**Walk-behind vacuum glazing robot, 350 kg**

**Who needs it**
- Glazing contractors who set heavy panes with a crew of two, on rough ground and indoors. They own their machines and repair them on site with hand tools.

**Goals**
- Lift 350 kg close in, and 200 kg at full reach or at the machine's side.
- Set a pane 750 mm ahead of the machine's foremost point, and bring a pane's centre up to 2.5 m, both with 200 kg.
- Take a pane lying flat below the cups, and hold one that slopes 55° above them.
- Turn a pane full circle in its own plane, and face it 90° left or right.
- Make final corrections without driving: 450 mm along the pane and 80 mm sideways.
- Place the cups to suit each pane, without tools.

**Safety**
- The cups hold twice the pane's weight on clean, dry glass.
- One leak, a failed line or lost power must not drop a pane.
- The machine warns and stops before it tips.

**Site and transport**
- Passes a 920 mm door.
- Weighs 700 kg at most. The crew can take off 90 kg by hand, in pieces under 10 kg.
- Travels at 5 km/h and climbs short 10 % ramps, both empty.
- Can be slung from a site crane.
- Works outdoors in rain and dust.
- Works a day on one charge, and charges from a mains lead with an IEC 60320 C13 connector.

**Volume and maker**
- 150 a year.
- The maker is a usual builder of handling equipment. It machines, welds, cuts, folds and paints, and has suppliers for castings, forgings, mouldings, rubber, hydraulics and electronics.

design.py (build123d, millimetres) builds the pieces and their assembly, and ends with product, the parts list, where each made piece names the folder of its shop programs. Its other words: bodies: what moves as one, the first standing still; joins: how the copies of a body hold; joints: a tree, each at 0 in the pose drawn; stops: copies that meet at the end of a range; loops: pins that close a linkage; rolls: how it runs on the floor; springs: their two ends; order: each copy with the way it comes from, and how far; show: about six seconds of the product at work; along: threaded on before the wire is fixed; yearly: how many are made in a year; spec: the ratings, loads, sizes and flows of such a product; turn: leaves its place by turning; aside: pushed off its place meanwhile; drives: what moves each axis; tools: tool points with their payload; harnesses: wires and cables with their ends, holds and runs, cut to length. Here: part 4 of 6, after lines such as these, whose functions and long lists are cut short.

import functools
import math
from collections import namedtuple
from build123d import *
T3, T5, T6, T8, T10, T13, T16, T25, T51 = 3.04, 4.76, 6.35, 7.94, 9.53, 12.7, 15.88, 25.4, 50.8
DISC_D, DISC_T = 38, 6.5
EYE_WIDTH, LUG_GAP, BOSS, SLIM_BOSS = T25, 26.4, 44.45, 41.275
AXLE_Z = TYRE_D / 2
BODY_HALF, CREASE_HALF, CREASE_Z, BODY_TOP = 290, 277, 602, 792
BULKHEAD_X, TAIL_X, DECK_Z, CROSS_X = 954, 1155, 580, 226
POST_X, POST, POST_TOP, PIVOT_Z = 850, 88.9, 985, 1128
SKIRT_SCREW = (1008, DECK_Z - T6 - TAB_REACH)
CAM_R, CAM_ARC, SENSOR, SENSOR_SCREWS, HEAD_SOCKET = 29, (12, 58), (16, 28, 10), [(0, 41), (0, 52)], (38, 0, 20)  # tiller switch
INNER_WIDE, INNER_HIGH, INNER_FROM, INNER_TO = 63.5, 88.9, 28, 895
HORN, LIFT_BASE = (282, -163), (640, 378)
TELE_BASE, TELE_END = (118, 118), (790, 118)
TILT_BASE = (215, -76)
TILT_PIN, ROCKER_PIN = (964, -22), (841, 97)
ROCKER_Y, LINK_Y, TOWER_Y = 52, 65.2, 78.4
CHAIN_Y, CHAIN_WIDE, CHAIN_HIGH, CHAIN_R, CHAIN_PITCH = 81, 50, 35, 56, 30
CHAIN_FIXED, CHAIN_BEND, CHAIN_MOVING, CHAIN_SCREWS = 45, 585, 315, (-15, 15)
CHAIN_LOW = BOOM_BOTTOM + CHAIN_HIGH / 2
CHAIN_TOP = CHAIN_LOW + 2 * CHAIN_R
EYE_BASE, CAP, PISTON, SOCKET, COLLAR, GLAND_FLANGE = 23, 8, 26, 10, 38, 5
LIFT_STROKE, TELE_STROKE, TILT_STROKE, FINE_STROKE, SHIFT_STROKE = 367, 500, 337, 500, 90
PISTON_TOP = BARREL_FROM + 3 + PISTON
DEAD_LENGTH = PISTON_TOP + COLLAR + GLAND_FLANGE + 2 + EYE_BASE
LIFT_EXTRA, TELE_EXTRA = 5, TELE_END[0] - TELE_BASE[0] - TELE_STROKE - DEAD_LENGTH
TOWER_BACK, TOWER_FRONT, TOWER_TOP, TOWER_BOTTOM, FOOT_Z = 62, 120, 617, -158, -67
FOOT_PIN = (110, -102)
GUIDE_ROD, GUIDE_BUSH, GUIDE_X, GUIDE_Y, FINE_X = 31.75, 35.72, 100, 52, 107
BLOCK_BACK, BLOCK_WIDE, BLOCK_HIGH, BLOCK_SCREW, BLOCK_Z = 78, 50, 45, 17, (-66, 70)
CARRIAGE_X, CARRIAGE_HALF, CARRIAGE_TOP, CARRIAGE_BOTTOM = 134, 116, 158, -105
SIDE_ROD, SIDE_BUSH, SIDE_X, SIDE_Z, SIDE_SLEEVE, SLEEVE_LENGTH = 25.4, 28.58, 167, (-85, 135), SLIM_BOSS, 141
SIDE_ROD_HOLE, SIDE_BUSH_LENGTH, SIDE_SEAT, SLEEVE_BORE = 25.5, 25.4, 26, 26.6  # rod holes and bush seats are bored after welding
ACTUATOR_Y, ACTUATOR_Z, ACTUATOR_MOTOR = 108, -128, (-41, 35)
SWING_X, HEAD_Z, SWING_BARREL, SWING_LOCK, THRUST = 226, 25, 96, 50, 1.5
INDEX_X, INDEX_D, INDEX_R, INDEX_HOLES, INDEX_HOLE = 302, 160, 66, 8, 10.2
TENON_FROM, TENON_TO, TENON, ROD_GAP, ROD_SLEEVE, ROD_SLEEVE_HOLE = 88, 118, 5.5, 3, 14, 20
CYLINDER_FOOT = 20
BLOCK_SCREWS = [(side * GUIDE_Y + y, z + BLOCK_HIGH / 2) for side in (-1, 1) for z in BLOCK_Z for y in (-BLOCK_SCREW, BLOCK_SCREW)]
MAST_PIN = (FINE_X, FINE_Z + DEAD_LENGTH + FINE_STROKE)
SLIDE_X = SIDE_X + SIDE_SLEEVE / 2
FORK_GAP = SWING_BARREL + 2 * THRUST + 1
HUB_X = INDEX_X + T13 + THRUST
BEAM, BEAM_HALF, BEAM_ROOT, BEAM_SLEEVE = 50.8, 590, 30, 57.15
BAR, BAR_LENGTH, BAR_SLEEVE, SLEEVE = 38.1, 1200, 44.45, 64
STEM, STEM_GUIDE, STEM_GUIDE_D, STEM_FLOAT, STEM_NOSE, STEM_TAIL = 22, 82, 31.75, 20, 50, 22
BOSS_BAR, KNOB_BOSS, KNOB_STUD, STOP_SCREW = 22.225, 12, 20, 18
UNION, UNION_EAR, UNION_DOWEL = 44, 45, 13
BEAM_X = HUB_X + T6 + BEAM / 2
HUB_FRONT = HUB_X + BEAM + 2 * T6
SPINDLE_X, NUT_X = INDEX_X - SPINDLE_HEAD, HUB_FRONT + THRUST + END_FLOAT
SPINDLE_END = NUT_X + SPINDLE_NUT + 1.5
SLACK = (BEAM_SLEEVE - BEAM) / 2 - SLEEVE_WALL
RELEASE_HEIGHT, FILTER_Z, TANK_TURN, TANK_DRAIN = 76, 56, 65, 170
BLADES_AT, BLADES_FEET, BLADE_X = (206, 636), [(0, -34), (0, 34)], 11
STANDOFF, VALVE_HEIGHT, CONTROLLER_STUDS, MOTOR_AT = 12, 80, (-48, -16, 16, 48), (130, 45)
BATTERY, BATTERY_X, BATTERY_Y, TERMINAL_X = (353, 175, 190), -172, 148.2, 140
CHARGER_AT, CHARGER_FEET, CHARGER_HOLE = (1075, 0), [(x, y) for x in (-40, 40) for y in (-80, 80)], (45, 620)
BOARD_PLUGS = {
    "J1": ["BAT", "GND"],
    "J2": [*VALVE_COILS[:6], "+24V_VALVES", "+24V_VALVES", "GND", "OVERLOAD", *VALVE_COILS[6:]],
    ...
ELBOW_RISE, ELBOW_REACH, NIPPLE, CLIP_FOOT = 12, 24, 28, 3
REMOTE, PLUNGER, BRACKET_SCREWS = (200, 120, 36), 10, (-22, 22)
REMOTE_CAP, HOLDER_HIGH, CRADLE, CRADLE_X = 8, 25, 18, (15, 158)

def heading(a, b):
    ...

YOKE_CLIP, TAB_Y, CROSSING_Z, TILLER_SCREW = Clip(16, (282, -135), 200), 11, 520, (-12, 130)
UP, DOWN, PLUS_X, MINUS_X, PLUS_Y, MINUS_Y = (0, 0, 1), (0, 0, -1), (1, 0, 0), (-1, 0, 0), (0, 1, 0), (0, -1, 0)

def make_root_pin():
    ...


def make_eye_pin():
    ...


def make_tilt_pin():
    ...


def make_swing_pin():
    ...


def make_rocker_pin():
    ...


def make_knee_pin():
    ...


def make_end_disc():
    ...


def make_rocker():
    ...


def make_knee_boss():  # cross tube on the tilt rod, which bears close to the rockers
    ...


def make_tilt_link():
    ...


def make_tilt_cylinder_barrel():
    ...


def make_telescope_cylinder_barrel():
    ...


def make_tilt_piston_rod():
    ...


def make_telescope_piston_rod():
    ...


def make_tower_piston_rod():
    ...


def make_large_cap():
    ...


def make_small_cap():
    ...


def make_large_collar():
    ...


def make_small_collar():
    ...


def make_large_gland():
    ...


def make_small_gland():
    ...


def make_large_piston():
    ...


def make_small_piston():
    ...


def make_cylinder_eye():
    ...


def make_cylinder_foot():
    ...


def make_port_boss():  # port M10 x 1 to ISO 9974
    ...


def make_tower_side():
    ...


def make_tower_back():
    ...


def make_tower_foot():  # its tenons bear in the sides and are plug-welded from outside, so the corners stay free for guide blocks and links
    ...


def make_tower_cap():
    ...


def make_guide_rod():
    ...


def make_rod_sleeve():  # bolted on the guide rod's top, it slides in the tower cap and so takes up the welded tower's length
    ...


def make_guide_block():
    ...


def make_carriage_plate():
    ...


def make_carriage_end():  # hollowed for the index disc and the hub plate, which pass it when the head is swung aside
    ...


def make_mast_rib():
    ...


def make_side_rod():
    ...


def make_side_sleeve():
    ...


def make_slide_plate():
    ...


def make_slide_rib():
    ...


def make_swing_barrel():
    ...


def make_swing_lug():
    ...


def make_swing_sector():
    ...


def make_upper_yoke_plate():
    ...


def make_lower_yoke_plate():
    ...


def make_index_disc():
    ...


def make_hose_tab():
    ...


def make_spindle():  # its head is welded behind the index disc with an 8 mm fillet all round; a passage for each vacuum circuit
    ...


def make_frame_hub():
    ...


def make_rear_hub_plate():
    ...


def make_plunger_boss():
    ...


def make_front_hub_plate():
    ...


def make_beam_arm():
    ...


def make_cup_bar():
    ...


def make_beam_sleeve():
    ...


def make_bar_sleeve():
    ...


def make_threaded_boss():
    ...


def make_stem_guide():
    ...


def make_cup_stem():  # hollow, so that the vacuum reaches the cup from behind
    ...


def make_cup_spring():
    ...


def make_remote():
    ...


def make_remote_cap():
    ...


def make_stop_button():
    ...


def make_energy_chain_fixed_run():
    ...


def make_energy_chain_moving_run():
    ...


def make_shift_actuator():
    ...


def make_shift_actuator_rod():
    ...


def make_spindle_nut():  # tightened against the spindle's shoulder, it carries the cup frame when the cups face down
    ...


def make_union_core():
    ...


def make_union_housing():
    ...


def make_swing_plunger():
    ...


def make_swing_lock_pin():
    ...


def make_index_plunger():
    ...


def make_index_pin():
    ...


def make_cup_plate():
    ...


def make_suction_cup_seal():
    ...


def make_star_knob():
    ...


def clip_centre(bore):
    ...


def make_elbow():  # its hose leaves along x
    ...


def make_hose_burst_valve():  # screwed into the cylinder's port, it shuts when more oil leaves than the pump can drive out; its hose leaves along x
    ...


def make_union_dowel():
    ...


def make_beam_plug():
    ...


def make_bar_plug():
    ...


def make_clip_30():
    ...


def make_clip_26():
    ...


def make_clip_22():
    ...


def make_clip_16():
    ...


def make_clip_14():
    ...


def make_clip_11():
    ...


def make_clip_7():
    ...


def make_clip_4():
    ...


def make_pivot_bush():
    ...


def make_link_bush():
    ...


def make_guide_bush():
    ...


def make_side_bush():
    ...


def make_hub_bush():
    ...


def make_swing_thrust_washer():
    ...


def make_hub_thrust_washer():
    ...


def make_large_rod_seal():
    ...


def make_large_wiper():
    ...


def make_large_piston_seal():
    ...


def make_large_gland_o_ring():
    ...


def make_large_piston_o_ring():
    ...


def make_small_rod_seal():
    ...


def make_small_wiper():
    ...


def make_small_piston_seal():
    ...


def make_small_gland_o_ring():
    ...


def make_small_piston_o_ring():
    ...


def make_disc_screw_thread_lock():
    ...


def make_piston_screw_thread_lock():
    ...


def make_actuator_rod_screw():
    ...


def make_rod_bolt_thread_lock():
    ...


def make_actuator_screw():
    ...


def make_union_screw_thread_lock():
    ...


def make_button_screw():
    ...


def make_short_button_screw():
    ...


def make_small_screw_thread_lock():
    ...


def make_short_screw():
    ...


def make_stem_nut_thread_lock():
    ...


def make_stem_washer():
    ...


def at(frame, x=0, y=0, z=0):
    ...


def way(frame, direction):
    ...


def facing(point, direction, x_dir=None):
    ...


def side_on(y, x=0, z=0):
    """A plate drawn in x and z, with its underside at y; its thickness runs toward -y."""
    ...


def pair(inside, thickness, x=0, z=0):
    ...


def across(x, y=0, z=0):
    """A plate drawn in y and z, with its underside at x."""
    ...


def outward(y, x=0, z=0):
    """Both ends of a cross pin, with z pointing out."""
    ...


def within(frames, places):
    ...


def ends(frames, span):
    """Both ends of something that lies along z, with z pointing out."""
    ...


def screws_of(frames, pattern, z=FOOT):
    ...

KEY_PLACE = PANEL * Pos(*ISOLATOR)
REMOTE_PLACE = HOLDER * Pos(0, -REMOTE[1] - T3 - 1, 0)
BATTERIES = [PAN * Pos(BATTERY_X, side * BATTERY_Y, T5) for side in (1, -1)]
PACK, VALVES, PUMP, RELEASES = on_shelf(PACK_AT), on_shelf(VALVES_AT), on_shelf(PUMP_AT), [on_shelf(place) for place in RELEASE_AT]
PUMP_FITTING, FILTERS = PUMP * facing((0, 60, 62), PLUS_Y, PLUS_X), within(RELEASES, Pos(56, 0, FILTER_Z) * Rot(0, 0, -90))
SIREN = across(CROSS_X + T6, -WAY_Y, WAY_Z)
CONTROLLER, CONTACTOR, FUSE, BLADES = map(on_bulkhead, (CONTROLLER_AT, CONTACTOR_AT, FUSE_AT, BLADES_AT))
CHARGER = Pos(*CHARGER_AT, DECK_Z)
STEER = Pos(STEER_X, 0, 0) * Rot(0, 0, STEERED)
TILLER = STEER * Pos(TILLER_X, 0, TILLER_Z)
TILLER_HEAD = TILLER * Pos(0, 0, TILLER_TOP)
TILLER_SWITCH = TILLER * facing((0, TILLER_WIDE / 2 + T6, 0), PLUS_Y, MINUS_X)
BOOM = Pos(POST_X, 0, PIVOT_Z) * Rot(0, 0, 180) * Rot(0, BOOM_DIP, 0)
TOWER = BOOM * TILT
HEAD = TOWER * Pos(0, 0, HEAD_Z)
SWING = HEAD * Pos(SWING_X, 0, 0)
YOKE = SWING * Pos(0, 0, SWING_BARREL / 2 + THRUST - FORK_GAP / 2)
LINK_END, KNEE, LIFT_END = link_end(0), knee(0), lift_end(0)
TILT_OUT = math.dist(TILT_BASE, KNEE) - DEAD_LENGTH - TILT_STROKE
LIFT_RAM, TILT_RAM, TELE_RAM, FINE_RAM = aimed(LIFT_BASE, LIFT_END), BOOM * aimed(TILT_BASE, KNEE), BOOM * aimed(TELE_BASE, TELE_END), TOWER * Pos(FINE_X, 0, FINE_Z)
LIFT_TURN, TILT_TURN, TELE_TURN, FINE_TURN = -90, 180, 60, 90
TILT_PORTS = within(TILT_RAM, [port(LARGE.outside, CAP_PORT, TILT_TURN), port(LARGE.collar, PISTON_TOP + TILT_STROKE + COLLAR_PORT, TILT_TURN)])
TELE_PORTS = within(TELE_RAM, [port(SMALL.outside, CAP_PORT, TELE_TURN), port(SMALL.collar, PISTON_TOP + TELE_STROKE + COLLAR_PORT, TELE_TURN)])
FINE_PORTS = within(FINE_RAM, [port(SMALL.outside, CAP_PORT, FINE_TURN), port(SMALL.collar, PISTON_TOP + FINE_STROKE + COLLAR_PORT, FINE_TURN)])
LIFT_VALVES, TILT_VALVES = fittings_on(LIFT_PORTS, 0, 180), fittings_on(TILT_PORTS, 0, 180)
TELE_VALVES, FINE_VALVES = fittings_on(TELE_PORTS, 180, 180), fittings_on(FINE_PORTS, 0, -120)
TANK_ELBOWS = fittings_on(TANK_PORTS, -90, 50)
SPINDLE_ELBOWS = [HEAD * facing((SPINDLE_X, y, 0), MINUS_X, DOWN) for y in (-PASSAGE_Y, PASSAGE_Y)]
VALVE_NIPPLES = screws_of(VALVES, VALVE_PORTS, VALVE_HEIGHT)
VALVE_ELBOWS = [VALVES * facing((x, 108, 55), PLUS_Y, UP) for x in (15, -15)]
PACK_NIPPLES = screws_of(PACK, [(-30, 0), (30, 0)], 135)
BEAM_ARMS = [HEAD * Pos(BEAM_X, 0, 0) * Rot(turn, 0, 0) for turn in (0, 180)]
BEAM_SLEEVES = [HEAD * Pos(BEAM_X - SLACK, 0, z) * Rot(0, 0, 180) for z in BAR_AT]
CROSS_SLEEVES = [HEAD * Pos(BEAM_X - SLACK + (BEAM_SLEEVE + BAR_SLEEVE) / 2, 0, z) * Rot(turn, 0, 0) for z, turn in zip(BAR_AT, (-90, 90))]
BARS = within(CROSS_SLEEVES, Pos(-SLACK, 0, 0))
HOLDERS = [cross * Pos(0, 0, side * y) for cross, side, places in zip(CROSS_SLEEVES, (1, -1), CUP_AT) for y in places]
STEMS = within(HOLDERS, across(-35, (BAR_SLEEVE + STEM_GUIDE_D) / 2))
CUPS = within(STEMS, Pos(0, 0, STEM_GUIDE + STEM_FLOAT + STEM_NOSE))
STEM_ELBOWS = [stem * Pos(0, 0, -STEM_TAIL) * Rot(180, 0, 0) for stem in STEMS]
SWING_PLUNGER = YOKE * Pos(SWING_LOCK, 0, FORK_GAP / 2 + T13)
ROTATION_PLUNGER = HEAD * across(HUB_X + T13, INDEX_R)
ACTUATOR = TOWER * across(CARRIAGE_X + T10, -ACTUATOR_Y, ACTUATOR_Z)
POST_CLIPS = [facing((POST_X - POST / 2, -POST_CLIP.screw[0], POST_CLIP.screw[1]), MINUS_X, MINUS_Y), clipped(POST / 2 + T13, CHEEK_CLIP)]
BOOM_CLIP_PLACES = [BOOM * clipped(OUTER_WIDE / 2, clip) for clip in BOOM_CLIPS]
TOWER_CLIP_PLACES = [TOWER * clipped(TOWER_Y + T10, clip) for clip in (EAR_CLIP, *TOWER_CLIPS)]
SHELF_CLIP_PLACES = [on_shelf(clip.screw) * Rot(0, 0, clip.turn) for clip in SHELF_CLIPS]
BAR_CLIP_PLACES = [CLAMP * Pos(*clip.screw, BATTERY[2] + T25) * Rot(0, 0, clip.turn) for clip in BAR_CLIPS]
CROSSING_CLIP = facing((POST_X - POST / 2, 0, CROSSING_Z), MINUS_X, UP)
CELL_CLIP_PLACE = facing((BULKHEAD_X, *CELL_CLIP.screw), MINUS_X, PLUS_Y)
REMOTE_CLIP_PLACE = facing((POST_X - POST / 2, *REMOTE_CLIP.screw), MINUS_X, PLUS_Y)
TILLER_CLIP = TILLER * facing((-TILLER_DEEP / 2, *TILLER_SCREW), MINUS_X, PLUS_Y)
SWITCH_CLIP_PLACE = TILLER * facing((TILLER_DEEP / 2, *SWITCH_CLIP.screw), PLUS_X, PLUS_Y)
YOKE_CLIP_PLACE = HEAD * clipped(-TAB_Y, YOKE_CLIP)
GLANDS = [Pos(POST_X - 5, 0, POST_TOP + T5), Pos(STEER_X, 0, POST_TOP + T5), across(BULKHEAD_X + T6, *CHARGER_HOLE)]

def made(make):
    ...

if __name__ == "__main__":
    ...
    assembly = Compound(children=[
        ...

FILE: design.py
        *[place * made(make_disc_screw_thread_lock) for place in ends(BOOM * side_on(0, *HORN), INNER_WIDE + 2 * T10 + 2 * DISC_T)],  # Disc screw, thread lock
        TELE_RAM * Rot(0, 0, TELE_TURN) * made(make_telescope_cylinder_barrel),  # Telescope cylinder barrel-1
        TELE_RAM * Pos(0, 0, EYE_BASE) * made(make_small_cap),  # Small cap-1
        TELE_RAM * Pos(0, 0, PISTON_TOP + TELE_STROKE) * Rot(0, 0, TELE_TURN) * made(make_small_collar),  # Small collar-1
        TELE_RAM * Rot(0, 180, 0) * side_on(EYE_WIDTH / 2) * made(make_cylinder_eye),  # Cylinder eye-3
        *[place * made(make_port_boss) for place in TELE_PORTS],  # Port boss
        TELE_RAM * side_on(EYE_WIDTH / 2) * made(make_pivot_bush),  # Pivot bush-9
        TELE_RAM * Pos(0, 0, PISTON_TOP - SOCKET) * made(make_telescope_piston_rod),  # Telescope piston rod-1
        TELE_RAM * side_on(EYE_WIDTH / 2, 0, DEAD_LENGTH + TELE_STROKE + TELE_EXTRA) * made(make_cylinder_eye),  # Cylinder eye-4
        TELE_RAM * side_on(EYE_WIDTH / 2, 0, DEAD_LENGTH + TELE_STROKE + TELE_EXTRA) * made(make_pivot_bush),  # Pivot bush-10
        TELE_RAM * Pos(0, 0, PISTON_TOP + TELE_STROKE) * made(make_small_gland),  # Small gland-1
        TELE_RAM * Pos(0, 0, PISTON_TOP + TELE_STROKE + 2.25) * made(make_small_rod_seal),  # Small rod seal-1
        TELE_RAM * Pos(0, 0, PISTON_TOP + TELE_STROKE + COLLAR + 1) * made(make_small_wiper),  # Small wiper-1
        TELE_RAM * Pos(0, 0, PISTON_TOP + TELE_STROKE + 17.65) * made(make_small_gland_o_ring),  # Small gland O-ring-1
        TELE_RAM * Pos(0, 0, PISTON_TOP - PISTON) * made(make_small_piston),  # Small piston-1
        TELE_RAM * Pos(0, 0, PISTON_TOP - PISTON + 22.65) * made(make_small_piston_o_ring),  # Small piston O-ring-1
        TELE_RAM * Pos(0, 0, PISTON_TOP - PISTON + 15.2) * made(make_small_piston_seal),  # Small piston seal-1
        TELE_RAM * Pos(0, 0, PISTON_TOP - PISTON) * Rot(180, 0, 0) * made(make_piston_screw_thread_lock),  # Piston screw, thread lock-2
        *[place * made(make_hose_burst_valve) for place in TELE_VALVES],  # Hose burst valve
        BOOM * side_on(0, *TELE_BASE) * made(make_root_pin),  # Root pin-2
        *[place * made(make_end_disc) for place in ends(BOOM * side_on(0, *TELE_BASE), INNER_WIDE + 2 * T10)],  # End disc
        *[place * made(make_disc_screw_thread_lock) for place in ends(BOOM * side_on(0, *TELE_BASE), INNER_WIDE + 2 * T10 + 2 * DISC_T)],  # Disc screw, thread lock
        BOOM * side_on(0, *TELE_END) * made(make_root_pin),  # Root pin-3
        *[place * made(make_end_disc) for place in ends(BOOM * side_on(0, *TELE_END), INNER_WIDE + 2 * T10)],  # End disc
        *[place * made(make_disc_screw_thread_lock) for place in ends(BOOM * side_on(0, *TELE_END), INNER_WIDE + 2 * T10 + 2 * DISC_T)],  # Disc screw, thread lock
        TILT_RAM * Rot(0, 0, TILT_TURN) * made(make_tilt_cylinder_barrel),  # Tilt cylinder barrel-1
        TILT_RAM * Pos(0, 0, EYE_BASE) * made(make_large_cap),  # Large cap-2
        TILT_RAM * Pos(0, 0, PISTON_TOP + TILT_STROKE) * Rot(0, 0, TILT_TURN) * made(make_large_collar),  # Large collar-2
        TILT_RAM * Rot(0, 180, 0) * side_on(EYE_WIDTH / 2) * made(make_cylinder_eye),  # Cylinder eye-5
        *[place * made(make_port_boss) for place in TILT_PORTS],  # Port boss
        TILT_RAM * side_on(EYE_WIDTH / 2) * made(make_pivot_bush),  # Pivot bush-11
        TILT_RAM * Pos(0, 0, PISTON_TOP - SOCKET + TILT_OUT) * made(make_tilt_piston_rod),  # Tilt piston rod-1
        BOOM * side_on(ROCKER_Y - 0.5, *KNEE) * made(make_knee_boss),  # Knee boss-1
        *[place * made(make_pivot_bush) for place in ends(BOOM * side_on(0, *KNEE), 2 * ROCKER_Y - 1 - 50)],  # Pivot bush
        TILT_RAM * Pos(0, 0, PISTON_TOP + TILT_STROKE) * made(make_large_gland),  # Large gland-2
        TILT_RAM * Pos(0, 0, PISTON_TOP + TILT_STROKE + 2.25) * made(make_large_rod_seal),  # Large rod seal-2
        TILT_RAM * Pos(0, 0, PISTON_TOP + TILT_STROKE + COLLAR + 1) * made(make_large_wiper),  # Large wiper-2
        TILT_RAM * Pos(0, 0, PISTON_TOP + TILT_STROKE + 17.65) * made(make_large_gland_o_ring),  # Large gland O-ring-2
        TILT_RAM * Pos(0, 0, PISTON_TOP - PISTON + TILT_OUT) * made(make_large_piston),  # Large piston-2
        TILT_RAM * Pos(0, 0, PISTON_TOP - PISTON + TILT_OUT + 22.65) * made(make_large_piston_o_ring),  # Large piston O-ring-2
        TILT_RAM * Pos(0, 0, PISTON_TOP - PISTON + TILT_OUT + 15.2) * made(make_large_piston_seal),  # Large piston seal-2
        TILT_RAM * Pos(0, 0, PISTON_TOP - PISTON + TILT_OUT) * Rot(180, 0, 0) * made(make_piston_screw_thread_lock),  # Piston screw, thread lock-3
        *[place * made(make_hose_burst_valve) for place in TILT_VALVES],  # Hose burst valve
        BOOM * side_on(0, *TILT_BASE) * made(make_root_pin),  # Root pin-4
        *[place * made(make_end_disc) for place in ends(BOOM * side_on(0, *TILT_BASE), INNER_WIDE + 2 * T10)],  # End disc
        *[place * made(make_disc_screw_thread_lock) for place in ends(BOOM * side_on(0, *TILT_BASE), INNER_WIDE + 2 * T10 + 2 * DISC_T)],  # Disc screw, thread lock
        BOOM * Pos(0, CHAIN_Y, 0) * made(make_energy_chain_fixed_run),  # Energy chain fixed run-1
        BOOM * Pos(0, CHAIN_Y, 0) * made(make_energy_chain_moving_run),  # Energy chain moving run-1
        *[place * made(make_small_screw_thread_lock) for place in [BOOM * facing((x + 12, CHAIN_Y + y, z - CHAIN_HIGH / 2 - T5), DOWN) for x, z in ((CHAIN_FIXED, CHAIN_TOP), (CHAIN_MOVING, CHAIN_LOW)) for y in CHAIN_SCREWS]],  # Small screw, thread lock
        BOOM * side_on(0, *ROCKER_PIN) * made(make_rocker_pin),  # Rocker pin-1
        *[place * made(make_rocker) for place in within(within(BOOM, pair(ROCKER_Y, T13, *ROCKER_PIN)), Rot(0, 0, heading(ROCKER_PIN, KNEE)))],  # Rocker
        *[place * made(make_link_bush) for place in within(BOOM, outward(ROCKER_Y + 0.35, *KNEE))],  # Link bush
        *[place * made(make_end_disc) for place in ends(BOOM * side_on(0, *ROCKER_PIN), 2 * (ROCKER_Y + T13))],  # End disc
        *[place * made(make_disc_screw_thread_lock) for place in ends(BOOM * side_on(0, *ROCKER_PIN), 2 * (ROCKER_Y + T13) + 2 * DISC_T)],  # Disc screw, thread lock
        BOOM * side_on(0, *KNEE) * made(make_knee_pin),  # Knee pin-1
        *[place * made(make_tilt_link) for place in within(within(BOOM, pair(LINK_Y, T13, *KNEE)), Rot(0, 0, heading(KNEE, LINK_END)))],  # Tilt link
        *[place * made(make_link_bush) for place in within(BOOM, outward(LINK_Y + 0.35, *LINK_END))],  # Link bush
        *[place * made(make_end_disc) for place in ends(BOOM * side_on(0, *KNEE), 2 * (LINK_Y + T13))],  # End disc
        *[place * made(make_disc_screw_thread_lock) for place in ends(BOOM * side_on(0, *KNEE), 2 * (LINK_Y + T13) + 2 * DISC_T)],  # Disc screw, thread lock
        TOWER * Pos(0, 0, FOOT_Z - T13) * made(make_tower_foot),  # Tower foot-1
        *[place * made(make_tower_side) for place in within(TOWER, pair(TOWER_Y, T10))],  # Tower side
        TOWER * across(TOWER_BACK) * made(make_tower_back),  # Tower back-1
        TOWER * Pos(0, 0, TOWER_TOP) * made(make_tower_cap),  # Tower cap-1
        TOWER * side_on(0) * made(make_tilt_pin),  # Tilt pin-1
        *[place * made(make_end_disc) for place in ends(TOWER * side_on(0), 2 * (TOWER_Y + T10))],  # End disc
        *[place * made(make_disc_screw_thread_lock) for place in ends(TOWER * side_on(0), 2 * (TOWER_Y + T10) + 2 * DISC_T)],  # Disc screw, thread lock
        TOWER * across(CARRIAGE_X) * made(make_carriage_plate),  # Carriage plate-1
        *[place * made(make_mast_rib) for place in within(TOWER, pair(LUG_GAP / 2, T10))],  # Mast rib
        *[place * made(make_carriage_end) for place in within(TOWER, pair(CARRIAGE_HALF, T10))],  # Carriage end
        *[place * made(make_guide_block) for place in [TOWER * Pos(GUIDE_X, y, z) for y in (-GUIDE_Y, GUIDE_Y) for z in BLOCK_Z]],  # Guide block
        *[place * made(make_guide_bush) for place in [TOWER * Pos(GUIDE_X, y, z + 0.3) for y in (-GUIDE_Y, GUIDE_Y) for z in BLOCK_Z]],  # Guide bush
        *[place * made(make_disc_screw_thread_lock) for place in screws_of(TOWER * across(CARRIAGE_X), BLOCK_SCREWS, T10)],  # Disc screw, thread lock
        FINE_RAM * Rot(0, 0, FINE_TURN) * made(make_telescope_cylinder_barrel),  # Telescope cylinder barrel-2
        FINE_RAM * Pos(0, 0, EYE_BASE) * made(make_small_cap),  # Small cap-2
        FINE_RAM * Pos(0, 0, PISTON_TOP + FINE_STROKE) * Rot(0, 0, FINE_TURN) * made(make_small_collar),  # Small collar-2

        FINE_RAM * Pos(0, 0, EYE_BASE - CYLINDER_FOOT) * made(make_cylinder_foot),  # Cylinder foot-1
        *[place * made(make_port_boss) for place in FINE_PORTS],  # Port boss
        FINE_RAM * Pos(0, 0, PISTON_TOP - SOCKET) * made(make_tower_piston_rod),  # Tower piston rod-1
        FINE_RAM * side_on(EYE_WIDTH / 2, 0, DEAD_LENGTH + FINE_STROKE) * made(make_cylinder_eye),  # Cylinder eye-6
        FINE_RAM * side_on(EYE_WIDTH / 2, 0, DEAD_LENGTH + FINE_STROKE) * made(make_pivot_bush),  # Pivot bush-14
        FINE_RAM * Pos(0, 0, PISTON_TOP + FINE_STROKE) * made(make_small_gland),  # Small gland-2
        FINE_RAM * Pos(0, 0, PISTON_TOP + FINE_STROKE + 2.25) * made(make_small_rod_seal),  # Small rod seal-2
        FINE_RAM * Pos(0, 0, PISTON_TOP + FINE_STROKE + COLLAR + 1) * made(make_small_wiper),  # Small wiper-2
        FINE_RAM * Pos(0, 0, PISTON_TOP + FINE_STROKE + 17.65) * made(make_small_gland_o_ring),  # Small gland O-ring-2
        FINE_RAM * Pos(0, 0, PISTON_TOP - PISTON) * made(make_small_piston),  # Small piston-2
        FINE_RAM * Pos(0, 0, PISTON_TOP - PISTON + 22.65) * made(make_small_piston_o_ring),  # Small piston O-ring-2
        FINE_RAM * Pos(0, 0, PISTON_TOP - PISTON + 15.2) * made(make_small_piston_seal),  # Small piston seal-2
        FINE_RAM * Pos(0, 0, PISTON_TOP - PISTON) * Rot(180, 0, 0) * made(make_piston_screw_thread_lock),  # Piston screw, thread lock-4
        *[place * made(make_hose_burst_valve) for place in FINE_VALVES],  # Hose burst valve
        TOWER * side_on(0, *MAST_PIN) * made(make_eye_pin),  # Eye pin-1
        *[place * made(make_end_disc) for place in ends(TOWER * side_on(0, *MAST_PIN), LUG_GAP + 2 * T10)],  # End disc
        *[place * made(make_disc_screw_thread_lock) for place in ends(TOWER * side_on(0, *MAST_PIN), LUG_GAP + 2 * T10 + 2 * DISC_T)],  # Disc screw, thread lock
        *[place * made(make_guide_rod) for place in [TOWER * Pos(GUIDE_X, y, FOOT_Z) for y in (-GUIDE_Y, GUIDE_Y)]],  # Guide rod
        ACTUATOR * made(make_shift_actuator),  # Shift actuator-1
        ACTUATOR * Pos(2 * ACTUATOR_Y, 0, 0) * made(make_shift_actuator_rod),  # Shift actuator rod-1
        ACTUATOR * Pos(0, 0, 36) * made(make_actuator_screw),  # Actuator screw-1
        TOWER * across(SLIDE_X) * made(make_slide_plate),  # Slide plate-1
        *[place * made(make_side_sleeve) for place in [TOWER * side_on(SLEEVE_LENGTH / 2, SIDE_X, z) for z in SIDE_Z]],  # Side sleeve
        TOWER * side_on(T10 / 2) * made(make_slide_rib),  # Slide rib-1
        SWING * Pos(0, 0, 6 - SWING_BARREL / 2) * made(make_swing_lug),  # Swing lug-1
        SWING * Pos(0, 0, SWING_BARREL / 2 - T8) * made(make_swing_sector),  # Swing sector-1
        SWING * Pos(0, 0, -SWING_BARREL / 2) * made(make_swing_barrel),  # Swing barrel-1
        *[place * made(make_pivot_bush) for place in ends(SWING, SWING_BARREL - 50)],  # Pivot bush
        *[place * made(make_side_bush) for place in ends([TOWER * side_on(0, SIDE_X, z) for z in SIDE_Z], SLEEVE_LENGTH - 2 * SIDE_BUSH_LENGTH)],  # Side bush
        *[place * made(make_side_rod) for place in [TOWER * side_on(0, SIDE_X, z) for z in SIDE_Z]],  # Side rod
        *[place * made(make_end_disc) for place in ends([TOWER * side_on(0, SIDE_X, z) for z in SIDE_Z], 2 * (CARRIAGE_HALF + T10))],  # End disc
        *[place * made(make_disc_screw_thread_lock) for place in ends([TOWER * side_on(0, SIDE_X, z) for z in SIDE_Z], 2 * (CARRIAGE_HALF + T10) + 2 * DISC_T)],  # Disc screw, thread lock
        TOWER * across(SLIDE_X + T10, ACTUATOR_Y, ACTUATOR_Z) * made(make_actuator_rod_screw),  # Actuator rod screw-1
        *[place * made(make_rod_sleeve) for place in [TOWER * Pos(GUIDE_X, y, TOWER_TOP - ROD_GAP) for y in (-GUIDE_Y, GUIDE_Y)]],  # Rod sleeve
        *[place * made(make_rod_bolt_thread_lock) for place in [TOWER * facing((GUIDE_X, y, z), out, PLUS_X) for z, out in ((FOOT_Z - T13, DOWN), (TOWER_TOP - ROD_GAP + ROD_SLEEVE, UP)) for y in (-GUIDE_Y, GUIDE_Y)]],  # Rod bolt, thread lock
        TOWER * facing((FINE_X, 0, FOOT_Z - T13), DOWN) * made(make_rod_bolt_thread_lock),  # Rod bolt, thread lock-5
        TOWER * side_on(0, *FOOT_PIN) * made(make_tilt_pin),  # Tilt pin-2
        *[place * made(make_end_disc) for place in ends(TOWER * side_on(0, *FOOT_PIN), 2 * (TOWER_Y + T10))],  # End disc
        *[place * made(make_disc_screw_thread_lock) for place in ends(TOWER * side_on(0, *FOOT_PIN), 2 * (TOWER_Y + T10) + 2 * DISC_T)],  # Disc screw, thread lock
        *[place * made(make_swing_thrust_washer) for place in ends(SWING, SWING_BARREL)],  # Swing thrust washer
        HEAD * across(INDEX_X) * made(make_index_disc),  # Index disc-1
        HEAD * across(SPINDLE_X) * Rot(0, 0, 90) * made(make_spindle),  # Spindle-1
        YOKE * Pos(0, 0, FORK_GAP / 2) * made(make_upper_yoke_plate),  # Upper yoke plate-1
        YOKE * Pos(0, 0, -FORK_GAP / 2 - T13) * made(make_lower_yoke_plate),  # Lower yoke plate-1
        HEAD * side_on(TAB_Y + T5) * made(make_hose_tab),  # Hose tab-1
        *[place * made(make_elbow) for place in SPINDLE_ELBOWS],  # Elbow
        YOKE * made(make_swing_pin),  # Swing pin-1
        *[place * made(make_end_disc) for place in ends(YOKE, FORK_GAP + 2 * T13)],  # End disc
        *[place * made(make_disc_screw_thread_lock) for place in ends(YOKE, FORK_GAP + 2 * T13 + 2 * DISC_T)],  # Disc screw, thread lock
        SWING_PLUNGER * made(make_swing_plunger),  # Swing plunger-1
        SWING_PLUNGER * made(make_swing_lock_pin),  # Swing lock pin-1
        HEAD * across(HUB_X - THRUST) * made(make_hub_thrust_washer),  # Hub thrust washer-1
        HEAD * across(HUB_X) * made(make_frame_hub),  # Frame hub-1
        HEAD * across(HUB_X) * made(make_rear_hub_plate),  # Rear hub plate-1
        HEAD * across(HUB_X, INDEX_R) * made(make_plunger_boss),  # Plunger boss-1
        *[place * made(make_beam_arm) for place in BEAM_ARMS],  # Beam arm
        HEAD * across(HUB_FRONT - T6) * made(make_front_hub_plate),  # Front hub plate-1
        *[place * made(make_hub_bush) for place in ends(HEAD * across(BEAM_X), BEAM + 2 * T6 - 40)],  # Hub bush
        HEAD * across(HUB_FRONT) * made(make_hub_thrust_washer),  # Hub thrust washer-2
        HEAD * across(NUT_X) * made(make_spindle_nut),  # Spindle nut-1
        HEAD * across(SPINDLE_END - 7, 0, UNION_DOWEL) * made(make_union_dowel),  # Union dowel-1
        HEAD * across(HUB_FRONT) * made(make_union_housing),  # Union housing-1
        HEAD * across(SPINDLE_END) * made(make_union_core),  # Union core-1
        HEAD * across(SPINDLE_END + UNION) * made(make_union_screw_thread_lock),  # Union screw, thread lock-1
        *[place * made(make_small_screw_thread_lock) for place in screws_of(HEAD * across(HUB_FRONT), [(-UNION_EAR, 0), (UNION_EAR, 0)])],  # Small screw, thread lock
        ROTATION_PLUNGER * made(make_index_plunger),  # Index plunger-1
        ROTATION_PLUNGER * made(make_index_pin),  # Index pin-1
        BEAM_SLEEVES[0] * made(make_beam_sleeve),  # Beam sleeve-1
        BEAM_SLEEVES[0] * across(BEAM_SLEEVE / 2) * made(make_threaded_boss),  # Threaded boss-2
        CROSS_SLEEVES[0] * made(make_bar_sleeve),  # Bar sleeve-1
        CROSS_SLEEVES[0] * across(BAR_SLEEVE / 2) * made(make_threaded_boss),  # Threaded boss-3
        BEAM_SLEEVES[1] * made(make_beam_sleeve),  # Beam sleeve-2
        BEAM_SLEEVES[1] * across(BEAM_SLEEVE / 2) * made(make_threaded_boss),  # Threaded boss-4
        CROSS_SLEEVES[1] * made(make_bar_sleeve),  # Bar sleeve-2
        CROSS_SLEEVES[1] * across(BAR_SLEEVE / 2) * made(make_threaded_boss),  # Threaded boss-5
        *[place * made(make_star_knob) for place in within(BEAM_SLEEVES, across(BEAM / 2 - SLACK))],  # Star knob
        *[place * made(make_cup_bar) for place in BARS],  # Cup bar
        *[place * made(make_star_knob) for place in within(CROSS_SLEEVES, across(BAR / 2 - SLACK))],  # Star knob
        HOLDERS[0] * made(make_bar_sleeve),  # Bar sleeve-3
        HOLDERS[0] * across(BAR_SLEEVE / 2) * made(make_threaded_boss),  # Threaded boss-6
        STEMS[0] * made(make_stem_guide),  # Stem guide-1
        HOLDERS[1] * made(make_bar_sleeve),  # Bar sleeve-4
        HOLDERS[1] * across(BAR_SLEEVE / 2) * made(make_threaded_boss),  # Threaded boss-7
        STEMS[1] * made(make_stem_guide),  # Stem guide-2
        HOLDERS[2] * made(make_bar_sleeve),  # Bar sleeve-5
        HOLDERS[2] * across(BAR_SLEEVE / 2) * made(make_threaded_boss),  # Threaded boss-8
        STEMS[2] * made(make_stem_guide),  # Stem guide-3
        HOLDERS[3] * made(make_bar_sleeve),  # Bar sleeve-6
        HOLDERS[3] * across(BAR_SLEEVE / 2) * made(make_threaded_boss),  # Threaded boss-9
        STEMS[3] * made(make_stem_guide),  # Stem guide-4
        *[place * made(make_star_knob) for place in within(HOLDERS, across(BAR / 2 - SLACK))],  # Star knob
        *[place * made(make_cup_spring) for place in within(STEMS, Pos(0, 0, STEM_GUIDE))],  # Cup spring
        *[place * made(make_cup_stem) for place in STEMS],  # Cup stem
        *[place * made(make_stem_washer) for place in within(STEMS, Rot(180, 0, 0))],  # Stem washer
        *[place * made(make_stem_nut_thread_lock) for place in within(STEMS, Rot(180, 0, 0) * Pos(0, 0, 3))],  # Stem nut, thread lock
        *[place * made(make_elbow) for place in STEM_ELBOWS],  # Elbow
        *[place * made(make_cup_plate) for place in CUPS],  # Cup plate
        *[place * made(make_suction_cup_seal) for place in CUPS],  # Suction cup seal
        *[place * made(make_beam_plug) for place in within(BEAM_ARMS, Pos(0, 0, BEAM_HALF))],  # Beam plug
        *[place * made(make_bar_plug) for place in ends(BARS, BAR_LENGTH)],  # Bar plug
        *[place * made(make_short_screw) for place in within(BEAM_ARMS, facing((-BEAM / 2, 0, BEAM_HALF - STOP_SCREW), MINUS_X)) + within(ends(BARS, BAR_LENGTH - 2 * STOP_SCREW), facing((-BAR / 2, 0, 0), MINUS_X))],  # Short screw
        *[place * made(make_clip_30) for place in POST_CLIPS],  # Clip 30
        BOOM_CLIP_PLACES[0] * made(make_clip_26),  # Clip 26-1
        BOOM_CLIP_PLACES[1] * made(make_clip_22),  # Clip 22-1
        TOWER_CLIP_PLACES[0] * made(make_clip_16),  # Clip 16-1
        *[place * made(make_clip_14) for place in TOWER_CLIP_PLACES[1:]],  # Clip 14
        *[place * made(make_short_button_screw) for place in within(POST_CLIPS + BOOM_CLIP_PLACES + TOWER_CLIP_PLACES, Pos(0, 0, CLIP_FOOT))],  # Short button screw
        SHELF_CLIP_PLACES[0] * made(make_clip_22),  # Clip 22-2
        SHELF_CLIP_PLACES[1] * made(make_clip_14),  # Clip 14-3
        SHELF_CLIP_PLACES[2] * made(make_clip_7),  # Clip 7-1
        BAR_CLIP_PLACES[0] * made(make_clip_22),  # Clip 22-3
        *[place * made(make_clip_14) for place in BAR_CLIP_PLACES[1:]],  # Clip 14
        CROSSING_CLIP * made(make_clip_11),  # Clip 11-1
        TILLER_CLIP * made(make_clip_7),  # Clip 7-2
        CELL_CLIP_PLACE * made(make_clip_7),  # Clip 7-3
        REMOTE_CLIP_PLACE * made(make_clip_7),  # Clip 7-4
        SWITCH_CLIP_PLACE * made(make_clip_4),  # Clip 4-1
        YOKE_CLIP_PLACE * made(make_clip_16),  # Clip 16-2
        *[place * made(make_short_button_screw) for place in within([*SHELF_CLIP_PLACES, *BAR_CLIP_PLACES, CROSSING_CLIP, CELL_CLIP_PLACE, TILLER_CLIP, YOKE_CLIP_PLACE, REMOTE_CLIP_PLACE, SWITCH_CLIP_PLACE], Pos(0, 0, CLIP_FOOT))],  # Short button screw
        *[place * made(make_button_screw) for place in outward(BODY_HALF, *SKIRT_SCREW)],  # Button screw
        REMOTE_PLACE * made(make_remote),  # Remote-1
        *[place * made(make_remote_cap) for place in ends(REMOTE_PLACE * across(*[size / 2 for size in REMOTE]), REMOTE[0] - 2 * REMOTE_CAP)],  # Remote cap
        REMOTE_PLACE * across(REMOTE[0], 22, REMOTE[2] / 2) * made(make_stop_button),  # Stop button-1
    ])


# ---------------------------------------------------------------- the product
def copies(piece, first, last):
    return [f"{piece}-{k}" for k in range(first, last + 1)]


def joined(how, base, *others):
    return [[other, base, how] for other in others]


def fit(direction, travel, *names):
    return [{"put": [name], "from": direction, "travel": travel} for name in names]


def thread(male, d, pitch, start, end, x=0, y=0):
    return {"male": male, "d": d, "pitch": pitch, "from": [x, y, start], "to": [x, y, end]}


def joint(name, kind, on, moves, frame, axis, limits=None, **more):
    return {"name": name, "type": kind, "on": on, "moves": moves, "at": at(frame), "axis": way(frame, axis), **({"range": limits} if limits else {}), **more}


def on_boom(pin):
    return BOOM * Pos(pin[0], 0, pin[1])


# ---------------------------------------------------------------- wires and hoses
def spot(frame, point, direction, word="out"):
    return {"at": at(frame, *point), word: way(frame, direction)}


def socket(copy, kind, frame, point, out, row=None):
    return {"on": copy, "by": kind, **spot(frame, point, out), **({"row": way(frame, row)} if row else {})}


def lug(copy, frame, point, out, size=8, stud=UP):
    return socket(copy, f"ring M{size}", frame, point, out, stud)


def plug(ref):
    return {"board": "Main board-1", "ref": ref}


def elbow(k):
    return socket(f"Elbow-{k}", "fitting", ELBOWS[k - 1], (ELBOW_REACH, 0, ELBOW_RISE), PLUS_X)


def burst_valve(k):
    return socket(f"Hose burst valve-{k}", "fitting", BURST_VALVES[k - 1], (ELBOW_REACH, 0, ELBOW_RISE), PLUS_X)


def nipple(k):
    return socket(f"Hose nipple-{k}", "fitting", (VALVE_NIPPLES + PACK_NIPPLES)[k - 1], (0, 0, NIPPLE), UP)


def vacuum_port(k, name):
    if name in ("cups", "gauge"):
        return socket(f"Vacuum filter-{k + 1}", "fitting", FILTERS[k], (10 if name == "cups" else -10, 0, 16), UP)
    return socket(f"Vacuum valve-{k + 1}", "fitting", RELEASES[k], *{"pump": ((-12, -22, 30), MINUS_Y), "tank": ((-28, 0, 30), MINUS_X)}[name])


def clip_hold(bore, k, place):
    return {"by": f"Clip {bore}-{k}", **spot(place, clip_centre(bore), PLUS_Y, "along")}


def tie(copy, frame, point, along):
    return {"tie": copy, **spot(frame, point, along, "along")}


def gland_hold(k):
    return {"by": f"Cable gland-{k}", **spot(GLANDS[k - 1], (0, 0, 8), UP, "along")}


def breakout(point, along):
    return {"at": point, "along": along}


def line(kind, a, b):
    return {**kind, "from": a, "to": b}


def hose(name, kind, a, b, *via, after=None):
    return {"name": name, **({"after": after} if after else {}), "ends": {"a": a, "b": b}, "runs": [["a", *via, "b"]], "cables": [line(kind, "a", "b")]}


def lead(name, net, wire, amps, a, b, *via):
    return {"name": name, "after": OPEN_BAY, "ends": {"a": a, "b": b}, "runs": [["a", *via, "b"]], "wires": [[net, "a.1", "b.1", wire, amps]]}


def board_wires(ref, size, *pins):
    """For each pin of a board socket in turn: where it goes, its colour and its amps."""
    return [[net, f"{ref}.{k}", to, f"{size} {colour}", amps] for k, (net, (to, colour, amps)) in enumerate(zip(BOARD_PLUGS[ref], pins), 1)]


def multicore(ref, to, kind, d, amps, nets=None):
    return {"kind": kind, "d": d, "from": ref, "to": to, "cores": [[net, str(k), str(k), colour, amps] for k, (net, colour) in enumerate(zip(nets or BOARD_PLUGS[ref], CORE_COLOURS), 1)]}


def later(step, **items):
    return {name: {**item, "after": step} for name, item in items.items()}


ELBOWS, BURST_VALVES = TANK_ELBOWS + VALVE_ELBOWS + SPINDLE_ELBOWS + STEM_ELBOWS, LIFT_VALVES + TELE_VALVES + TILT_VALVES + FINE_VALVES
OIL, VACUUM, GAUGE_LINE = {"kind": "black hydraulic hose 8x4, 315 bar", "d": 8}, {"kind": "grey PU hose 8x5", "d": 8}, {"kind": "grey PU hose 6x4", "d": 6}
RED, BLACK, CORE_COLOURS = "25 mm2 flex red", "25 mm2 flex black", "brown white green yellow grey pink blue red black".split()
OPEN_BAY, HEAD_ON = "Short button screw-16", "Short button screw-17"
BARRELS = "Telescope cylinder barrel-1", "Tilt cylinder barrel-1", "Telescope cylinder barrel-2"
AXLE = Pos(MOTOR_AT[0], 0, AXLE_Z + MOTOR_AT[1])
UNION_PORTS = [HEAD * across(SPINDLE_END + 20) * Rot(0, 0, turn) for turn in (150, 30, 210, -30)]
# The remote's lead is coiled, and draws out as far as the pane
LEAD_COIL = [at(Pos(790, 95, 850) * Rot(0, -45 * k, 0), 0, k, 36) for k in range(11 * 8 - 2)]


def battery_lug(k, end, out, stacked=0):
    return lug(f"Battery-{k + 1}", BATTERIES[k], (end * TERMINAL_X, 0, BATTERY[2] + stacked), out)


def controller_lug(k, out, stacked=0):
    return lug("Traction controller-1", CONTROLLER, (CONTROLLER_STUDS[k], -28, 54 + stacked), out, 6)


def contactor_lug(end, out, stacked=0):
    return lug("Main contactor-1", CONTACTOR, (0, 18 * end, 72 + stacked), out)


def fuse_lug(end, out, stacked=0):
    return lug("Main fuse-1", FUSE, (0, 31 * end, 34 + stacked), out)


def isolator_lug(end):
    return lug("Isolator-1", KEY_PLACE, (0, 15 * end, -T5 - 53), MINUS_X, stud=DOWN)


def blade_lug(k):
    return lug("Fuse block-1", BLADES, (BLADE_X * (1 - 2 * k), 29, 24), UP, 6, PLUS_Y)


def blade(k):
    return socket("Fuse block-1", "spade 6.3", BLADES, (BLADE_X * (1 - 2 * k), -18, 32), UP)


# Rails
#   BAT       two 12 V 95 Ah batteries in series, 100 A fuse, isolator; 50 A lasting, 110 A for seconds; 25 mm2
#   POWER     BAT behind the main contactor: traction controller (motor 33 A) and the power pack's start relay (50 A), never both at once
#   +24V      BAT through a 15 A blade fuse to the main board, 2.5 mm2. It stays live in a stop, and feeds the 5 V logic,
#             the remote (1 A), the siren (0.5 A) and the vacuum pump (5 A), so that a hanging pane is still topped up and watched.
#   +24V_SW   +24V behind relay K1: the side shift, +24V_VALVES (7.5 A) and +24V_COILS (5 A: pump relay, brake, key line, release valves)
# The stop button has two contacts: one carries K1's coil, the other the main contactor's. The board compares K1's coil and
# contact, and will not start if the contact sticks. In a stop the brake closes and the checks hold the cylinders.
# Loads, each on a low-side switch of the main board; the release valves have a second one in series
#   J2 eight valve coils 0.8 A, two at a time, and the overload switch; J3 vacuum pump 2.5 A, two release valves and two vacuum switches;
#   J4 contactor 0.3 A, pump relay 0.6 A, brake 0.8 A; J5 key line, status and speed limit of the traction controller, which reads the tiller head;
#   J6 remote: RS-485 and the stop contacts; J7 side shift 1.7 A on a DRV8871; J8 load cell under the tail, on an INA333; J9 siren.
#   The charger has its own 15 A blade fuse; its mains fuse and earth are those of its inlet.
# Overload: under 450 N on the load cell, or over 130 bar in the lift cylinder, the siren sounds and only retraction works.
# Under 1300 N the machine only creeps, at 0.3 m/s, so that its brake cannot pitch it over.
# With the tiller upright or right down, the tiller switch opens the controller's interlock: the drive stops and the brake closes.
harnesses = [
    lead("Battery link", "MID", BLACK, 50, battery_lug(0, -1, (-0.6, -0.8, 0)), battery_lug(1, -1, (-0.6, 0.8, 0)), 305, [560, 0, 438]),
    lead("Battery lead", "BAT", RED, 50, battery_lug(0, 1, MINUS_X), fuse_lug(-1, MINUS_Y), 265, [820, 150, 500], [900, 150, 610]),
    lead("Fuse lead", "BAT", RED, 50, fuse_lug(1, PLUS_Y), isolator_lug(1), 210, [888, 160, 756], [820, 155, 700]),
    lead("Isolator lead", "BAT", RED, 50, isolator_lug(-1), contactor_lug(1, MINUS_X), 165, [850, 150, 672]),
    lead("Earth lead", "GND", BLACK, 50, battery_lug(1, 1, MINUS_X), controller_lug(2, MINUS_Y), 420, [790, -80, 470], [778, 0, 470], [800, 80, 470], [860, 115, 474]),
    lead("Board fuse lead", "BAT", RED, 9, contactor_lug(1, PLUS_Y, 2), blade_lug(0), 290, [865, 100, 765], [835, 125, 700], [850, 175, 660]),
    lead("Charger fuse lead", "BAT", RED, 10, fuse_lug(1, MINUS_X, 2), blade_lug(1), 165, [895, 188, 714], [866, 196, 692], [885, 214, 666]),
    {"name": "Charger cable", "after": "Charger-1",
     "ends": {"charger": socket("Charger-1", "lead", CHARGER, (-60, CHARGER_HOLE[0], CHARGER_HOLE[1] - DECK_Z), MINUS_X), "fuse": blade(1), "earth": controller_lug(2, PLUS_X, 4)},
     "holds": {"gland": gland_hold(3), "y": breakout([900, 110, 618], PLUS_Y)},
     "runs": [{"via": ["charger", 48, "gland", 105, "y"], "cover": "sleeve"}, ["y", 125, "fuse"], ["y", 145, [870, 135, 570], "earth"]],
     "wires": [["BAT", "charger.1", "fuse.1", "2.5 mm2 red", 10], ["GND", "charger.2", "earth.1", "2.5 mm2 black", 10]]},
    {"name": "Power harness", "after": OPEN_BAY,
     "ends": {"pack_feed": contactor_lug(-1, PLUS_X, 2), "minus": controller_lug(2, PLUS_Y, 2),
              "m1": controller_lug(1, MINUS_Y), "m2": controller_lug(0, MINUS_Y), "J1": plug("J1"), "J4": plug("J4"), "J5": plug("J5"), "fuse": blade(0), "earth": battery_lug(1, 1, PLUS_Y, 2),
              "controller": socket("Traction controller-1", "Mini-Fit 2x2", CONTROLLER, (-45, 25, 44), UP, PLUS_X), "coil": socket("Main contactor-1", "spade 6.3", CONTACTOR, (0, -32, 30), MINUS_Y, PLUS_X),
              "pack_plus": lug("Power pack-1", PACK, (0, 110, 173), PLUS_X), "pack_minus": lug("Power pack-1", PACK, (0, 170, 141), PLUS_X),
              "relay": socket("Power pack-1", "Superseal 2", PACK, (40, 110, 151), PLUS_X, PLUS_Y),
              "motor": socket("Transaxle-1", "lead", AXLE, (64, 132, 18), PLUS_X, PLUS_Y), "brake": socket("Transaxle-1", "lead", AXLE, (45, 158, 0), PLUS_X, PLUS_Y)},
     "holds": {"rear": breakout([800, 115, 505], [0.9, 0, 0.4]), "board": breakout([805, -75, 545], [0.3, -0.8, 0.5]), "post": clip_hold(11, 1, CROSSING_CLIP), "bar": clip_hold(22, 3, BAR_CLIP_PLACES[0]),
               "shelf": clip_hold(22, 2, SHELF_CLIP_PLACES[0]), "axle": breakout([270, 140, 268], PLUS_X)},
     "runs": [["pack_feed", 245, [850, 62, 610], "rear"], ["minus", 160, [862, 135, 560], "rear"], ["m1", 150, [860, 180, 478], "rear"], ["m2", 170, [850, 200, 478], "rear"],
              ["J1", 175, "board"], {"via": ["J4", 185, "board"], "cover": "tape"}, ["J5", 230, "board"], ["earth", 150, "board"], ["board", 82, "post"],
              ["post", 240, [850, 75, 570], "coil"], ["post", 280, [850, 180, 610], "fuse"], ["post", 255, "controller"], ["post", 165, [828, 90, 520], "rear"],
              {"via": ["rear", 72, "bar", 340, [640, 190, 470], [560, 200, 435], "shelf"], "cover": "ties"},
              ["shelf", 280, [420, 150, 460], "pack_plus"], ["shelf", 235, [425, 185, 420], "pack_minus"], ["shelf", 220, [435, 150, 430], "relay"],
              {"via": ["shelf", 280, [415, 175, 340], "axle"], "cover": "braid"}, ["axle", 79, "motor"], ["axle", 105, "brake"]],
     "cables": [multicore("J5", "controller", "4x0.5 cable", 5.7, 0.15)],
     "wires": [["POWER", "pack_feed.1", "pack_plus.1", RED, 50], ["GND", "minus.1", "pack_minus.1", BLACK, 50], ["M1", "m1.1", "motor.1", "10 mm2 flex blue", 33], ["M2", "m2.1", "motor.2", "10 mm2 flex brown", 33],
               *board_wires("J1", "2.5 mm2", ("fuse.1", "red", 9), ("earth.1", "black", 9)),
               *board_wires("J4", "0.75 mm2", ("coil.1", "blue", 0.3), ("relay.1", "grey", 0.6), ("brake.1", "white", 0.8), ("coil.2", "orange", 0.3), ("relay.2", "orange", 0.6), ("brake.2", "orange", 0.8))]},
    lead("Controller lead", "POWER", RED, 33, contactor_lug(-1, MINUS_Y), controller_lug(3, PLUS_Y), 138),
    {"name": "Control harness", "after": OPEN_BAY,
     "ends": {"J2": plug("J2"), "J3": plug("J3"), "J9": plug("J9"), "siren": socket("Siren-1", "lead", SIREN, (0, 0, 36), UP, PLUS_X),
              "valves": socket("Valve block-1", "Deutsch 12", VALVES, (0, -124, 50), MINUS_Y, UP), "pump": socket("Vacuum pump-1", "lead", PUMP, (30, 25, 40), PLUS_X, UP),
              **{f"release{k}": socket(f"Vacuum valve-{k + 1}", "spade 6.3", RELEASES[k], (-13, 0, 82), UP, PLUS_Y) for k in (0, 1)},
              **{f"switch{k}": socket(f"Vacuum switch-{k + 1}", "spade 6.3", RELEASES[k], (15, 0, RELEASE_HEIGHT + 42), UP, PLUS_Y) for k in (0, 1)}},
     "holds": {"rear": breakout([830, -125, 520], [0.8, 0, 0.6]), "bar": clip_hold(14, 4, BAR_CLIP_PLACES[1]), "shelf": clip_hold(14, 3, SHELF_CLIP_PLACES[1]), "front": clip_hold(7, 1, SHELF_CLIP_PLACES[2]),
               "y": breakout([232, -45, 400], UP), "top": breakout([195, 55, 475], UP)},
     "runs": [["J2", 110, "rear"], ["J3", 115, "rear"], ["J9", 170, "rear"], {"via": ["rear", 110, "bar", 315, [640, -195, 460], [570, -200, 435], "shelf"], "cover": "braid"}, ["shelf", 130, [490, -205, 370], "valves"],
              {"via": ["shelf", 315, [420, -170, 348], [340, -145, 280], "siren"], "cover": "braid"},
              {"via": ["shelf", 470, [410, -170, 400], [330, -80, 490], [240, -50, 460], "y"], "cover": "tape"}, ["y", 90, "pump"], ["y", 95, "front", 160, "top"],
              ["top", 80, "release0"], ["top", 155, "release1"], ["top", 48, "switch0"], ["top", 145, "switch1"]],
     "wires": [*board_wires("J2", "0.75 mm2", *[(f"valves.{k}", colour, 0.8) for k, colour in enumerate("white brown green yellow grey pink orange orange black violet blue red".split(), 1)]),
               *board_wires("J3", "0.75 mm2", ("pump.1", "blue", 2.5), ("release0.1", "white", 0.25), ("release1.1", "grey", 0.25), ("switch0.1", "green", 0.01), ("switch1.1", "yellow", 0.01),
                            ("pump.2", "red", 2.5), ("release0.2", "orange", 0.25), ("release1.2", "orange", 0.25), ("switch0.2", "black", 0.01), ("switch1.2", "black", 0.01)),
               *board_wires("J9", "0.75 mm2", ("siren.1", "violet", 0.25), ("siren.2", "red", 0.25))]},
    {"name": "Tiller cable", "after": OPEN_BAY,
     "ends": {"head": socket("Tiller head-1", "lead", TILLER_HEAD, (-26, 0, 0), DOWN), "controller": {**socket("Traction controller-1", "Mini-Fit 2x5", CONTROLLER, (-10, 25, 44), UP, PLUS_X), "fitted_in_place": True}},
     "holds": {"tube": clip_hold(7, 2, TILLER_CLIP), "axis": gland_hold(2), "cap": gland_hold(1)},
     "runs": [["head", 128, "tube", 350, at(STEER, 36, 0, 885), "axis", 165, [888, 0, 1062], "cap", 640, [POST_X, 0, 620], [POST_X, POST / 2, 560], [845, 130, 570], "controller"]],
     "cables": [multicore("head", "controller", "9x0.25 flex cable", 6.6, 0.05, "KEY GND POT_HIGH WIPER POT_LOW FORWARD REVERSE BELLY INTERLOCK".split())]},
    {"name": "Tiller switch lead", "after": OPEN_BAY,
     "ends": {"switch": socket("Tiller switch-1", "lead", TILLER_SWITCH, (0, CAM_R + 1.5 + SENSOR[1], SENSOR[2] / 2), PLUS_Y), "head": {**socket("Tiller head-1", "M8 3", TILLER_HEAD, HEAD_SOCKET, PLUS_X, PLUS_Y), "exit": DOWN}},
     "holds": {"tube": clip_hold(4, 1, SWITCH_CLIP_PLACE)},
     "runs": [["switch", 120, at(TILLER, 26, 29, 115), "tube", 120, "head"]],
     "cables": [{"kind": "3x0.14 cable", "d": 3.5, "from": "switch", "to": "head", "cores": [["KEY", "1", "1", "brown", 0.02], ["INTERLOCK", "2", "2", "black", 0.01], ["GND", "3", "3", "blue", 0.02]]}]},
